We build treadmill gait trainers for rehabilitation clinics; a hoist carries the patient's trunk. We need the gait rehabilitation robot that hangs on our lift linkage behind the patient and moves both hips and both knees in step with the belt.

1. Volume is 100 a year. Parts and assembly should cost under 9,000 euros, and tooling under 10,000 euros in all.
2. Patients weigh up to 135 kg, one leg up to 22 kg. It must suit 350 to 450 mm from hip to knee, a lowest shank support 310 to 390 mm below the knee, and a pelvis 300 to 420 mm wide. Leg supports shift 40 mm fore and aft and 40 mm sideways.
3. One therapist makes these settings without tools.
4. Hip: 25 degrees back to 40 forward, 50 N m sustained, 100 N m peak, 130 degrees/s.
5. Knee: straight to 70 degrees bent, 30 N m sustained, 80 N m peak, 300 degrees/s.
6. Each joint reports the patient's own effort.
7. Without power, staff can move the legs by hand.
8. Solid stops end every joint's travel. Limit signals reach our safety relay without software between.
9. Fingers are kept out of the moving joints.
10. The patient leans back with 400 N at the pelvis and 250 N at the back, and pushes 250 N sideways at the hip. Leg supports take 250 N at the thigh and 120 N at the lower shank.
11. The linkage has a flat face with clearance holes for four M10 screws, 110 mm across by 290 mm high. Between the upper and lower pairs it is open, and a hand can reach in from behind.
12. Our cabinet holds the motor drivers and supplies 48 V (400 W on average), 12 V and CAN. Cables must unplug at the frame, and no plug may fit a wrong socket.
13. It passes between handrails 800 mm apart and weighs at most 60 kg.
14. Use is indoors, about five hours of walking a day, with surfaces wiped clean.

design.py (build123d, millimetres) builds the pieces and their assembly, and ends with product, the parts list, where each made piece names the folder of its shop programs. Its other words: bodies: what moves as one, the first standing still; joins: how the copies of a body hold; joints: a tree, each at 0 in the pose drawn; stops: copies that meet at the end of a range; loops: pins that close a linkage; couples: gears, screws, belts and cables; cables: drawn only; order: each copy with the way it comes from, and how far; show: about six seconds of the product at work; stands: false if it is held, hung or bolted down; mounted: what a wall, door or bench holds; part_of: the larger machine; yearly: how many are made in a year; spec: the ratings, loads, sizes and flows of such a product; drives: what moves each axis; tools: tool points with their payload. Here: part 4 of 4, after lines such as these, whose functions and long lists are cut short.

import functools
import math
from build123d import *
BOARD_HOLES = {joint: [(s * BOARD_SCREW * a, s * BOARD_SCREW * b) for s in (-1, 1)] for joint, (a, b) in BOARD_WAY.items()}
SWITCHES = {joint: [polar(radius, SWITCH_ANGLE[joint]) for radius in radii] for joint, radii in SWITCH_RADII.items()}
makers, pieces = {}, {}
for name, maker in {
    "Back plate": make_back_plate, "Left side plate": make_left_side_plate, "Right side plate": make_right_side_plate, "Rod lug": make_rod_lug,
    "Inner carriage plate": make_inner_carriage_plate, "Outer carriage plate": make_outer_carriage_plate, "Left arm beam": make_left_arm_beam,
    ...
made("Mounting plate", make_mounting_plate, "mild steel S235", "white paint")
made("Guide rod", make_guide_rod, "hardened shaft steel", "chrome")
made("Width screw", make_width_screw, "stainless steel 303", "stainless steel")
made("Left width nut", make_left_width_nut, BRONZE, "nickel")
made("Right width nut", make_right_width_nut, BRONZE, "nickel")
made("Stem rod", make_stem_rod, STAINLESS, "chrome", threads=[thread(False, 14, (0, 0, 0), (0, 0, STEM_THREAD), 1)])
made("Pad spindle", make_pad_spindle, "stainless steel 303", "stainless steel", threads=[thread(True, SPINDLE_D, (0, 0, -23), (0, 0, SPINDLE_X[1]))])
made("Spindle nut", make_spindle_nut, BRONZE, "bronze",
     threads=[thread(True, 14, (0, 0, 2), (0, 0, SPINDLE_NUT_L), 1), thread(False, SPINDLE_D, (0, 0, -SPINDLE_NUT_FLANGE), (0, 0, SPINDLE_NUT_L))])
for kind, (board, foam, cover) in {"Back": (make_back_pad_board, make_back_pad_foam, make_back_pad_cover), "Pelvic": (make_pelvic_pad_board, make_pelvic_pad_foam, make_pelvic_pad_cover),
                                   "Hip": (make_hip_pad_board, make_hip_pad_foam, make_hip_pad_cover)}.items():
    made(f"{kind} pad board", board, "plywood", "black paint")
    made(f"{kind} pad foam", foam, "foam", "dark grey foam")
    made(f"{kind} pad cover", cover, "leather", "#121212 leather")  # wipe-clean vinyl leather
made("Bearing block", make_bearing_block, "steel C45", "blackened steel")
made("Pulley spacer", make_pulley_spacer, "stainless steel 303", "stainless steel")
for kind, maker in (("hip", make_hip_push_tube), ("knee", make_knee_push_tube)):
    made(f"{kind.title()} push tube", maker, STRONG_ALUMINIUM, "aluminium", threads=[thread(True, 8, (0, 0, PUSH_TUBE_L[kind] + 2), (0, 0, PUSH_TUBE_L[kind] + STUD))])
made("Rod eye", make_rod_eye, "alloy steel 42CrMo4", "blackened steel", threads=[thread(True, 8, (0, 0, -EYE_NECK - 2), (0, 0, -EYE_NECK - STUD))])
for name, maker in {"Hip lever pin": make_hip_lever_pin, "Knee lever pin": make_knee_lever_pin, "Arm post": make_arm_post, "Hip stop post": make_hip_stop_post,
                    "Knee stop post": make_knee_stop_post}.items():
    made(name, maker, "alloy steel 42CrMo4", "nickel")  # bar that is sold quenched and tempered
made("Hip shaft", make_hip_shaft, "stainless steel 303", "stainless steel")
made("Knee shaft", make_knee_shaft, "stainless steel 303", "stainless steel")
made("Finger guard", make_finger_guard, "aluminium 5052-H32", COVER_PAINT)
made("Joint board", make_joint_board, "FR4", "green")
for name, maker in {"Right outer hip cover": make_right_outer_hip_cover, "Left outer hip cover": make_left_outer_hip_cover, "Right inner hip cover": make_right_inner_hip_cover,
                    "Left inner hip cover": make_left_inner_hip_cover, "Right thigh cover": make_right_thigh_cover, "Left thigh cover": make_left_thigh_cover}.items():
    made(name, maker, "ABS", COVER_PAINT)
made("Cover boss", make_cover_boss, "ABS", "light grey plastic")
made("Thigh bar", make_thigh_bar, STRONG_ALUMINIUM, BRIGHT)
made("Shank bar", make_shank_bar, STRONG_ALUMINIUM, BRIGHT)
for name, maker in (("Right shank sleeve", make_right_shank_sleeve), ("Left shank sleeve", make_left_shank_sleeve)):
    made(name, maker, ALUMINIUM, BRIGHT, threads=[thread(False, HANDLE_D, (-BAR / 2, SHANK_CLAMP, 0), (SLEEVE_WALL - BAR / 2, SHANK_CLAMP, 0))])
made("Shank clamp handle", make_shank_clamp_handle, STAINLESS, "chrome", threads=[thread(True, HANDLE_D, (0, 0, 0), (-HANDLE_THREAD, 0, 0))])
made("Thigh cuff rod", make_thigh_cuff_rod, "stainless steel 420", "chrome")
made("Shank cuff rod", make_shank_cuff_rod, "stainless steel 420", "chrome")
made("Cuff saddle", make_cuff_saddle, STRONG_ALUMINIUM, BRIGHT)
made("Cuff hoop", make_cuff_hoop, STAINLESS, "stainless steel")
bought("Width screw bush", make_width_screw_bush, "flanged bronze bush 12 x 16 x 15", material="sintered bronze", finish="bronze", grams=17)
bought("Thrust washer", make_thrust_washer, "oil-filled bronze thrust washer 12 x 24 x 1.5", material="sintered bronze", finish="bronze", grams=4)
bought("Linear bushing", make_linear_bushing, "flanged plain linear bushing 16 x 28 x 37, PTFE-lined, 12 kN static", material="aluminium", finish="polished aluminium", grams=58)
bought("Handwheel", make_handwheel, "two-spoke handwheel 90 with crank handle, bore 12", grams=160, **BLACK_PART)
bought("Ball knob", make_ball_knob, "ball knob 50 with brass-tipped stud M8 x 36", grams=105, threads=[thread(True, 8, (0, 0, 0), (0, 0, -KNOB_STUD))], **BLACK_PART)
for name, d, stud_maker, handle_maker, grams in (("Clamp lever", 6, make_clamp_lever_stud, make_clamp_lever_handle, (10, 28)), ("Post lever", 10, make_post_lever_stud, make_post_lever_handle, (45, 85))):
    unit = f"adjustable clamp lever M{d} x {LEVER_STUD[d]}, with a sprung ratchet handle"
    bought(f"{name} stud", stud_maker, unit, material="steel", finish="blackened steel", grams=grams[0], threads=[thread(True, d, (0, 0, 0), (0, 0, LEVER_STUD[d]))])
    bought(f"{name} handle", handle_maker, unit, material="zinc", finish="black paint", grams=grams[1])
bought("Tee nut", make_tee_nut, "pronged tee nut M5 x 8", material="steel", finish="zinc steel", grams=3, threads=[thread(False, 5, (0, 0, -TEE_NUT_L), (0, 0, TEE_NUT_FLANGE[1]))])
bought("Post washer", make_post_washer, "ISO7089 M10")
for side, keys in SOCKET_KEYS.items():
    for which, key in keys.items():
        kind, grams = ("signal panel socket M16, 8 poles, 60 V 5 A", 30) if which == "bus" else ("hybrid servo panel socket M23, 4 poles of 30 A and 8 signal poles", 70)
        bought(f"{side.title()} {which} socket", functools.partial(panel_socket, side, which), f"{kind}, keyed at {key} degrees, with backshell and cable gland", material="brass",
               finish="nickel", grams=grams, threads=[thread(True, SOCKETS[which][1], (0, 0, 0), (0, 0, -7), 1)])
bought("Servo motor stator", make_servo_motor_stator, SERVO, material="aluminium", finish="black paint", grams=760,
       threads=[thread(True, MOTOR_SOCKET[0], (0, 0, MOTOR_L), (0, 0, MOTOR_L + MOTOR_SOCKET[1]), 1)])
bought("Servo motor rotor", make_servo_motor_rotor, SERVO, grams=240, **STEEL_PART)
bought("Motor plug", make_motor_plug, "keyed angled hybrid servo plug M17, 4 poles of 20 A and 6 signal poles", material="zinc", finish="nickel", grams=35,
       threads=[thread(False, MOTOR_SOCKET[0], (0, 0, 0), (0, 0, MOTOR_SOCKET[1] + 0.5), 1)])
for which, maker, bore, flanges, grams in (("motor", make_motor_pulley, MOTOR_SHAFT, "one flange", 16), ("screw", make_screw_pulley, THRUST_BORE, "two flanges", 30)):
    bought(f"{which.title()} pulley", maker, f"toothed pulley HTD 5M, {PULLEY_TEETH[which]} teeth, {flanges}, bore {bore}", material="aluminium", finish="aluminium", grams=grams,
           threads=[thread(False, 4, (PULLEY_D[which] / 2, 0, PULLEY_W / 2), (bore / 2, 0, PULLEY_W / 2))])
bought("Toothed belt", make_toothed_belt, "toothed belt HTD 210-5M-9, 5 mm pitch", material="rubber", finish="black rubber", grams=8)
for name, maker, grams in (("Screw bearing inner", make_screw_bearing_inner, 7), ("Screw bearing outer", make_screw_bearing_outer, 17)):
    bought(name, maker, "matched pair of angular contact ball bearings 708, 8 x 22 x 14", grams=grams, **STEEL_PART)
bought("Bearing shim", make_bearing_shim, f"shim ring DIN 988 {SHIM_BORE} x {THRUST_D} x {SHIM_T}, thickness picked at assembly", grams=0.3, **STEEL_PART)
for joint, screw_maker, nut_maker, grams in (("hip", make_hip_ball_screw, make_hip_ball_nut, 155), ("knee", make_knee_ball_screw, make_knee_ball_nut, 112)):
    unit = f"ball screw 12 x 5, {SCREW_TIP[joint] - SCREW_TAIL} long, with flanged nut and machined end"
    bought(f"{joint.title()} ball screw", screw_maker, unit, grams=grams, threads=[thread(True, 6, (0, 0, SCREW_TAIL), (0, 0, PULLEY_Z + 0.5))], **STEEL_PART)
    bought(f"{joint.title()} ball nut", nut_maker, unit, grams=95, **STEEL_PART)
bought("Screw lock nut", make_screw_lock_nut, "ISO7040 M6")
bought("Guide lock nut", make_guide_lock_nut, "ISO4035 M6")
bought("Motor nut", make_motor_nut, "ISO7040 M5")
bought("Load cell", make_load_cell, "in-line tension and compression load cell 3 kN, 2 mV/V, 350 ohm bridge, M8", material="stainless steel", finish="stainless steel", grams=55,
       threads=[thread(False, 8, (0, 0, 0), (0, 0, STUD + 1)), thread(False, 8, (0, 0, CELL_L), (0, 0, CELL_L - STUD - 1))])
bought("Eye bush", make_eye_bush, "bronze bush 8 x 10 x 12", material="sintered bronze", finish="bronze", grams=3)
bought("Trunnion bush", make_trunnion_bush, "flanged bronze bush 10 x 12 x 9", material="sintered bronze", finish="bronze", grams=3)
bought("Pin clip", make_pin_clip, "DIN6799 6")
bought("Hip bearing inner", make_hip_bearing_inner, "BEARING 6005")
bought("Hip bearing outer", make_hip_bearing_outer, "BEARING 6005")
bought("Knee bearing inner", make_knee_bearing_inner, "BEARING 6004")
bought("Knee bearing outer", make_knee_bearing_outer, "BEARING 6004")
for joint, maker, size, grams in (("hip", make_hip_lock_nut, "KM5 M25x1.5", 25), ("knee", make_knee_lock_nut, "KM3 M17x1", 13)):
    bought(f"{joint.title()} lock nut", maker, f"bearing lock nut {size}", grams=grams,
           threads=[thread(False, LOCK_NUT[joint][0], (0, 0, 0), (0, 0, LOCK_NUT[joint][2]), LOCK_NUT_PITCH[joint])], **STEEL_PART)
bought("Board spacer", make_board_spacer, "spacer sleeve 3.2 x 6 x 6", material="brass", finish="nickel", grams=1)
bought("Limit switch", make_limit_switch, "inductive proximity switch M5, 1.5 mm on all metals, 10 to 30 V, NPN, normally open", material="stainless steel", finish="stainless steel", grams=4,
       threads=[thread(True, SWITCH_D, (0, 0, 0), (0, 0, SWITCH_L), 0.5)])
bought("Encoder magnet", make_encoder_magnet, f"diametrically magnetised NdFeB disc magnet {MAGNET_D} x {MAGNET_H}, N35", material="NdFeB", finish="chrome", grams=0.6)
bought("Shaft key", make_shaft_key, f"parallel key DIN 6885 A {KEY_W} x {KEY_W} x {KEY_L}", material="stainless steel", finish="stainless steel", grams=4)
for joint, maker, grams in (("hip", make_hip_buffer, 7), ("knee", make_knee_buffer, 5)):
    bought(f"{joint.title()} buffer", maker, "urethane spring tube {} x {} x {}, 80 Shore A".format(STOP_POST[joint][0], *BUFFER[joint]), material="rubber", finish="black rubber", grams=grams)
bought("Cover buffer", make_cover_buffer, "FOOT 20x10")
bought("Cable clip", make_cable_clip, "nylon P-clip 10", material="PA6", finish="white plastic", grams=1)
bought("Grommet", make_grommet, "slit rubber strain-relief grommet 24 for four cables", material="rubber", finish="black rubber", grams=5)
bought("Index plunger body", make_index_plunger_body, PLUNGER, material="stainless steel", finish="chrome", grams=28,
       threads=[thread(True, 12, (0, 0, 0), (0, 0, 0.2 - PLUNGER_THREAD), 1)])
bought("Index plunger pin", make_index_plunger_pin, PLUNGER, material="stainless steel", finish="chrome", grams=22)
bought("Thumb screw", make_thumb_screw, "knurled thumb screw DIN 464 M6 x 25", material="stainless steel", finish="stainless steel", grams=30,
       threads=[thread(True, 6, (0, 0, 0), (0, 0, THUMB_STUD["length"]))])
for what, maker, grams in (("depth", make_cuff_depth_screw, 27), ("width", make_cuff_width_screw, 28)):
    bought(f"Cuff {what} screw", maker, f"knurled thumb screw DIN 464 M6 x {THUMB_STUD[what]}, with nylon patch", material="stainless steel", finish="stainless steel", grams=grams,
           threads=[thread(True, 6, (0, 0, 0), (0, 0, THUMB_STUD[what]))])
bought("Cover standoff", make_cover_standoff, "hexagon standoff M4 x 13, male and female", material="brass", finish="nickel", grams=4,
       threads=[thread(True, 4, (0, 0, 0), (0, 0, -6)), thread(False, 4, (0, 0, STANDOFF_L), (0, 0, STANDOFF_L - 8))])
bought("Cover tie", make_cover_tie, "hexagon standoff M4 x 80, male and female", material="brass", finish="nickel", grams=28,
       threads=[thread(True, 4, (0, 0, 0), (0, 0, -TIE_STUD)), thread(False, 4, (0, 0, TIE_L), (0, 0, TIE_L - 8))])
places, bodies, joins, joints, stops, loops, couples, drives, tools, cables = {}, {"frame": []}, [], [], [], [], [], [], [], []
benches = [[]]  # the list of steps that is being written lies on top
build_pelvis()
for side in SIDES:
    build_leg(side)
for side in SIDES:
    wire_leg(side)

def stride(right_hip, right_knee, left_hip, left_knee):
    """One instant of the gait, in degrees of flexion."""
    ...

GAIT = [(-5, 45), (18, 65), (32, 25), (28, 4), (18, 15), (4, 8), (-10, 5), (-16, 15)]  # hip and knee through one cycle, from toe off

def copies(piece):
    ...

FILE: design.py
if __name__ == "__main__":
    assembly = Compound(children=[
        *copies("Back plate"),  # Back plate
        *copies("Rod lug"),  # Rod lug
        *copies("Cap screw M6x20, thread lock"),  # Cap screw M6x20, thread lock
        *copies("Pelvic stem tube"),  # Pelvic stem tube
        *copies("Cap screw M5x30, thread lock"),  # Cap screw M5x30, thread lock
        *copies("Guide rod"),  # Guide rod
        *copies("Inner carriage plate"),  # Inner carriage plate
        *copies("Linear bushing"),  # Linear bushing
        *copies("Cap screw M4x12, thread lock"),  # Cap screw M4x12, thread lock
        *copies("Width screw"),  # Width screw
        *copies("Right width nut"),  # Right width nut
        *copies("Outer carriage plate"),  # Outer carriage plate
        *copies("Button screw M5x25, thread lock"),  # Button screw M5x25, thread lock
        *copies("Right side plate"),  # Right side plate
        *copies("Width screw bush"),  # Width screw bush
        *copies("Countersunk screw M8x25, thread lock"),  # Countersunk screw M8x25, thread lock
        *copies("Thrust washer"),  # Thrust washer
        *copies("Handwheel"),  # Handwheel
        *copies("Dowel pin 4x26"),  # Dowel pin 4x26
        *copies("Right arm beam"),  # Right arm beam
        *copies("Cap screw M8x30, thread lock"),  # Cap screw M8x30, thread lock
        *copies("Dowel pin 8x24"),  # Dowel pin 8x24
        *copies("Ball knob"),  # Ball knob
        *copies("Left width nut"),  # Left width nut
        *copies("Left side plate"),  # Left side plate
        *copies("Left arm beam"),  # Left arm beam
        *copies("Cap screw M6x30, thread lock"),  # Cap screw M6x30, thread lock
        *copies("Stem rod"),  # Stem rod
        *copies("Spindle nut"),  # Spindle nut
        *copies("Pad plate"),  # Pad plate
        *copies("Cap screw M14x20, thread lock"),  # Cap screw M14x20, thread lock
        *copies("Pelvic pad board"),  # Pelvic pad board
        *copies("Tee nut"),  # Tee nut
        *copies("Pelvic pad foam"),  # Pelvic pad foam
        *copies("Pelvic pad cover"),  # Pelvic pad cover
        *copies("Button screw M5x16, thread lock"),  # Button screw M5x16, thread lock
        *copies("Set screw M6x16, thread lock"),  # Set screw M6x16, thread lock
        *copies("Guide lock nut"),  # Guide lock nut
        *copies("Pad spindle"),  # Pad spindle
        *copies("Back post"),  # Back post
        *copies("Cap screw M8x35, thread lock"),  # Cap screw M8x35, thread lock
        *copies("Back stem tube"),  # Back stem tube
        *copies("Dowel pin 10x24"),  # Dowel pin 10x24
        *copies("Post washer"),  # Post washer
        *copies("Post lever stud"),  # Post lever stud
        *copies("Post lever handle"),  # Post lever handle
        *copies("Back pad board"),  # Back pad board
        *copies("Back pad foam"),  # Back pad foam
        *copies("Back pad cover"),  # Back pad cover
        *copies("Clamp lever stud"),  # Clamp lever stud
        *copies("Clamp lever handle"),  # Clamp lever handle
        *copies("Socket panel"),  # Socket panel
        *copies("Cap screw M5x16, thread lock"),  # Cap screw M5x16, thread lock
        *copies("Right bus socket"),  # Right bus socket
        *copies("Right knee socket"),  # Right knee socket
        *copies("Right hip socket"),  # Right hip socket
        *copies("Left bus socket"),  # Left bus socket
        *copies("Left knee socket"),  # Left knee socket
        *copies("Left hip socket"),  # Left hip socket
        *copies("Mounting spacer"),  # Mounting spacer
        *copies("Mounting plate"),  # Mounting plate
        *copies("Countersunk screw M10x100, thread lock"),  # Countersunk screw M10x100, thread lock
        *copies("Right hip plate"),  # Right hip plate
        *copies("Hip bearing outer"),  # Hip bearing outer
        *copies("Hip bearing inner"),  # Hip bearing inner
        *copies("Trunnion bush"),  # Trunnion bush
        *copies("Arm block"),  # Arm block
        *copies("Arm post"),  # Arm post
        *copies("Cap screw M6x16, thread lock"),  # Cap screw M6x16, thread lock
        *copies("Hip stop post"),  # Hip stop post
        *copies("Hip buffer"),  # Hip buffer
        *copies("Hip shaft"),  # Hip shaft
        *copies("Shaft key"),  # Shaft key
        *copies("Thigh bar"),  # Thigh bar
        *copies("Cable clip"),  # Cable clip
        *copies("Button screw M4x8, thread lock"),  # Button screw M4x8, thread lock
        *copies("Finger guard"),  # Finger guard
        *copies("Bearing block"),  # Bearing block
        *copies("Bearing shim"),  # Bearing shim
        *copies("Screw bearing outer"),  # Screw bearing outer
        *copies("Screw bearing inner"),  # Screw bearing inner
        *copies("Motor plate"),  # Motor plate
        *copies("Cap screw M4x20, thread lock"),  # Cap screw M4x20, thread lock
        *copies("Hip ball screw"),  # Hip ball screw
        *copies("Hip ball nut"),  # Hip ball nut
        *copies("Hip push tube"),  # Hip push tube
        *copies("Cap screw M4x16, thread lock"),  # Cap screw M4x16, thread lock
        *copies("Load cell"),  # Load cell
        *copies("Rod eye"),  # Rod eye
        *copies("Eye bush"),  # Eye bush
        *copies("Pulley spacer"),  # Pulley spacer
        *copies("Screw pulley"),  # Screw pulley
        *copies("Screw lock nut"),  # Screw lock nut
        *copies("Set screw M4x5, thread lock"),  # Set screw M4x5, thread lock
        *copies("Servo motor stator"),  # Servo motor stator
        *copies("Servo motor rotor"),  # Servo motor rotor
        *copies("Button screw M5x25"),  # Button screw M5x25
        *copies("Motor nut"),  # Motor nut
        *copies("Motor pulley"),  # Motor pulley
        *copies("Toothed belt"),  # Toothed belt
        *copies("Motor plug"),  # Motor plug
        *copies("Hip lever pin"),  # Hip lever pin
        *copies("Pin clip"),  # Pin clip
        *copies("Left hip plate"),  # Left hip plate
        *copies("Hip lock nut"),  # Hip lock nut
        *copies("Encoder magnet"),  # Encoder magnet
        *copies("Limit switch"),  # Limit switch
        *copies("Board spacer"),  # Board spacer
        *copies("Joint board"),  # Joint board
        *copies("Button screw M3x12, thread lock"),  # Button screw M3x12, thread lock
        *copies("Right outer hip cover"),  # Right outer hip cover
        *copies("Cover boss"),  # Cover boss
        *copies("Cover tie"),  # Cover tie
        *copies("Right inner hip cover"),  # Right inner hip cover
        *copies("Grommet"),  # Grommet
        *copies("Button screw M4x10"),  # Button screw M4x10
        *copies("Hip pad board"),  # Hip pad board
        *copies("Hip pad foam"),  # Hip pad foam
        *copies("Hip pad cover"),  # Hip pad cover
        *copies("Left thigh plate"),  # Left thigh plate
        *copies("Knee bearing outer"),  # Knee bearing outer
        *copies("Knee bearing inner"),  # Knee bearing inner
        *copies("Front thigh rail"),  # Front thigh rail
        *copies("Dowel pin 5x50"),  # Dowel pin 5x50
        *copies("Rear thigh rail"),  # Rear thigh rail
        *copies("Cap screw M5x20, thread lock"),  # Cap screw M5x20, thread lock
        *copies("Knee stop post"),  # Knee stop post
        *copies("Knee buffer"),  # Knee buffer
        *copies("Knee shaft"),  # Knee shaft
        *copies("Shank bar"),  # Shank bar
        *copies("Foot lifter arm"),  # Foot lifter arm
        *copies("Dowel pin 6x28"),  # Dowel pin 6x28
        *copies("Cap screw M6x45, thread lock"),  # Cap screw M6x45, thread lock
        *copies("Knee ball screw"),  # Knee ball screw
        *copies("Knee ball nut"),  # Knee ball nut
        *copies("Knee push tube"),  # Knee push tube
        *copies("Knee lever pin"),  # Knee lever pin
        *copies("Right thigh plate"),  # Right thigh plate
        *copies("Knee lock nut"),  # Knee lock nut
        *copies("Thigh cuff rod"),  # Thigh cuff rod
        *copies("Cuff clamp"),  # Cuff clamp
        *copies("Cuff width screw"),  # Cuff width screw
        *copies("Cuff saddle"),  # Cuff saddle
        *copies("Cap screw M5x14, thread lock"),  # Cap screw M5x14, thread lock
        *copies("Cuff depth screw"),  # Cuff depth screw
        *copies("Cover standoff"),  # Cover standoff
        *copies("Right thigh cover"),  # Right thigh cover
        *copies("Cover buffer"),  # Cover buffer
        *copies("Left thigh cover"),  # Left thigh cover
        *copies("Button screw M8x16, thread lock"),  # Button screw M8x16, thread lock
        *copies("Index plunger body"),  # Index plunger body
        *copies("Index plunger pin"),  # Index plunger pin
        *copies("Thumb screw"),  # Thumb screw
        *copies("Right shank sleeve"),  # Right shank sleeve
        *copies("Button screw M6x10, thread lock"),  # Button screw M6x10, thread lock
        *copies("Shank clamp handle"),  # Shank clamp handle
        *copies("Cuff block base"),  # Cuff block base
        *copies("Shank cuff rod"),  # Shank cuff rod
        *copies("Cuff hoop"),  # Cuff hoop
        *copies("Button screw M5x12, thread lock"),  # Button screw M5x12, thread lock
        *copies("Cuff block"),  # Cuff block
        *copies("Cap screw M5x25, thread lock"),  # Cap screw M5x25, thread lock
        *copies("Cap screw M10x35, thread lock"),  # Cap screw M10x35, thread lock
        *copies("Left outer hip cover"),  # Left outer hip cover
        *copies("Left inner hip cover"),  # Left inner hip cover
        *copies("Left shank sleeve"),  # Left shank sleeve
    ])

product = {
    "name": "Gait rehabilitation robot: powered hip and knee exoskeleton of a treadmill trainer",
    "yearly": 100,
    "pieces": pieces,
    "bodies": bodies,
    "joins": joins,
    "joints": joints,
    "stops": stops,
    "loops": loops,
    "couples": couples,
    "drives": drives,
    "tools": tools,
    "cables": cables,
    "order": benches[0],
    "show": [stride(*GAIT[k % 8], *GAIT[(k + 4) % 8]) for k in range(12)],
    "stands": False,
    "mounted": ["Mounting plate-1"],
    "part_of": "treadmill gait trainer with body-weight support",
    "spec": {
        "grams": 50000,
        "mates": [["Mounting plate-1", "M10"]],
        "volts": 48,
        "watts": 400,
        "loads": [  # the patient leans on the pads; the hip's rated torque acts at the thigh cuff, the knee's at the lowest cuff
            {"on": "Pelvic pad board-1", "newtons": 400, "way": [-1, 0, 0]},
            {"on": "Back pad board-1", "newtons": 250, "way": [-1, 0, 0]},
            {"on": "Hip pad board-1", "newtons": 250, "way": [0, -1, 0]},
            {"on": "Cuff clamp-1", "newtons": 250, "way": [-1, 0, 0]},
            {"on": "Cuff hoop-4", "newtons": 120, "way": [-1, 0, 0]},
        ],
    },
}
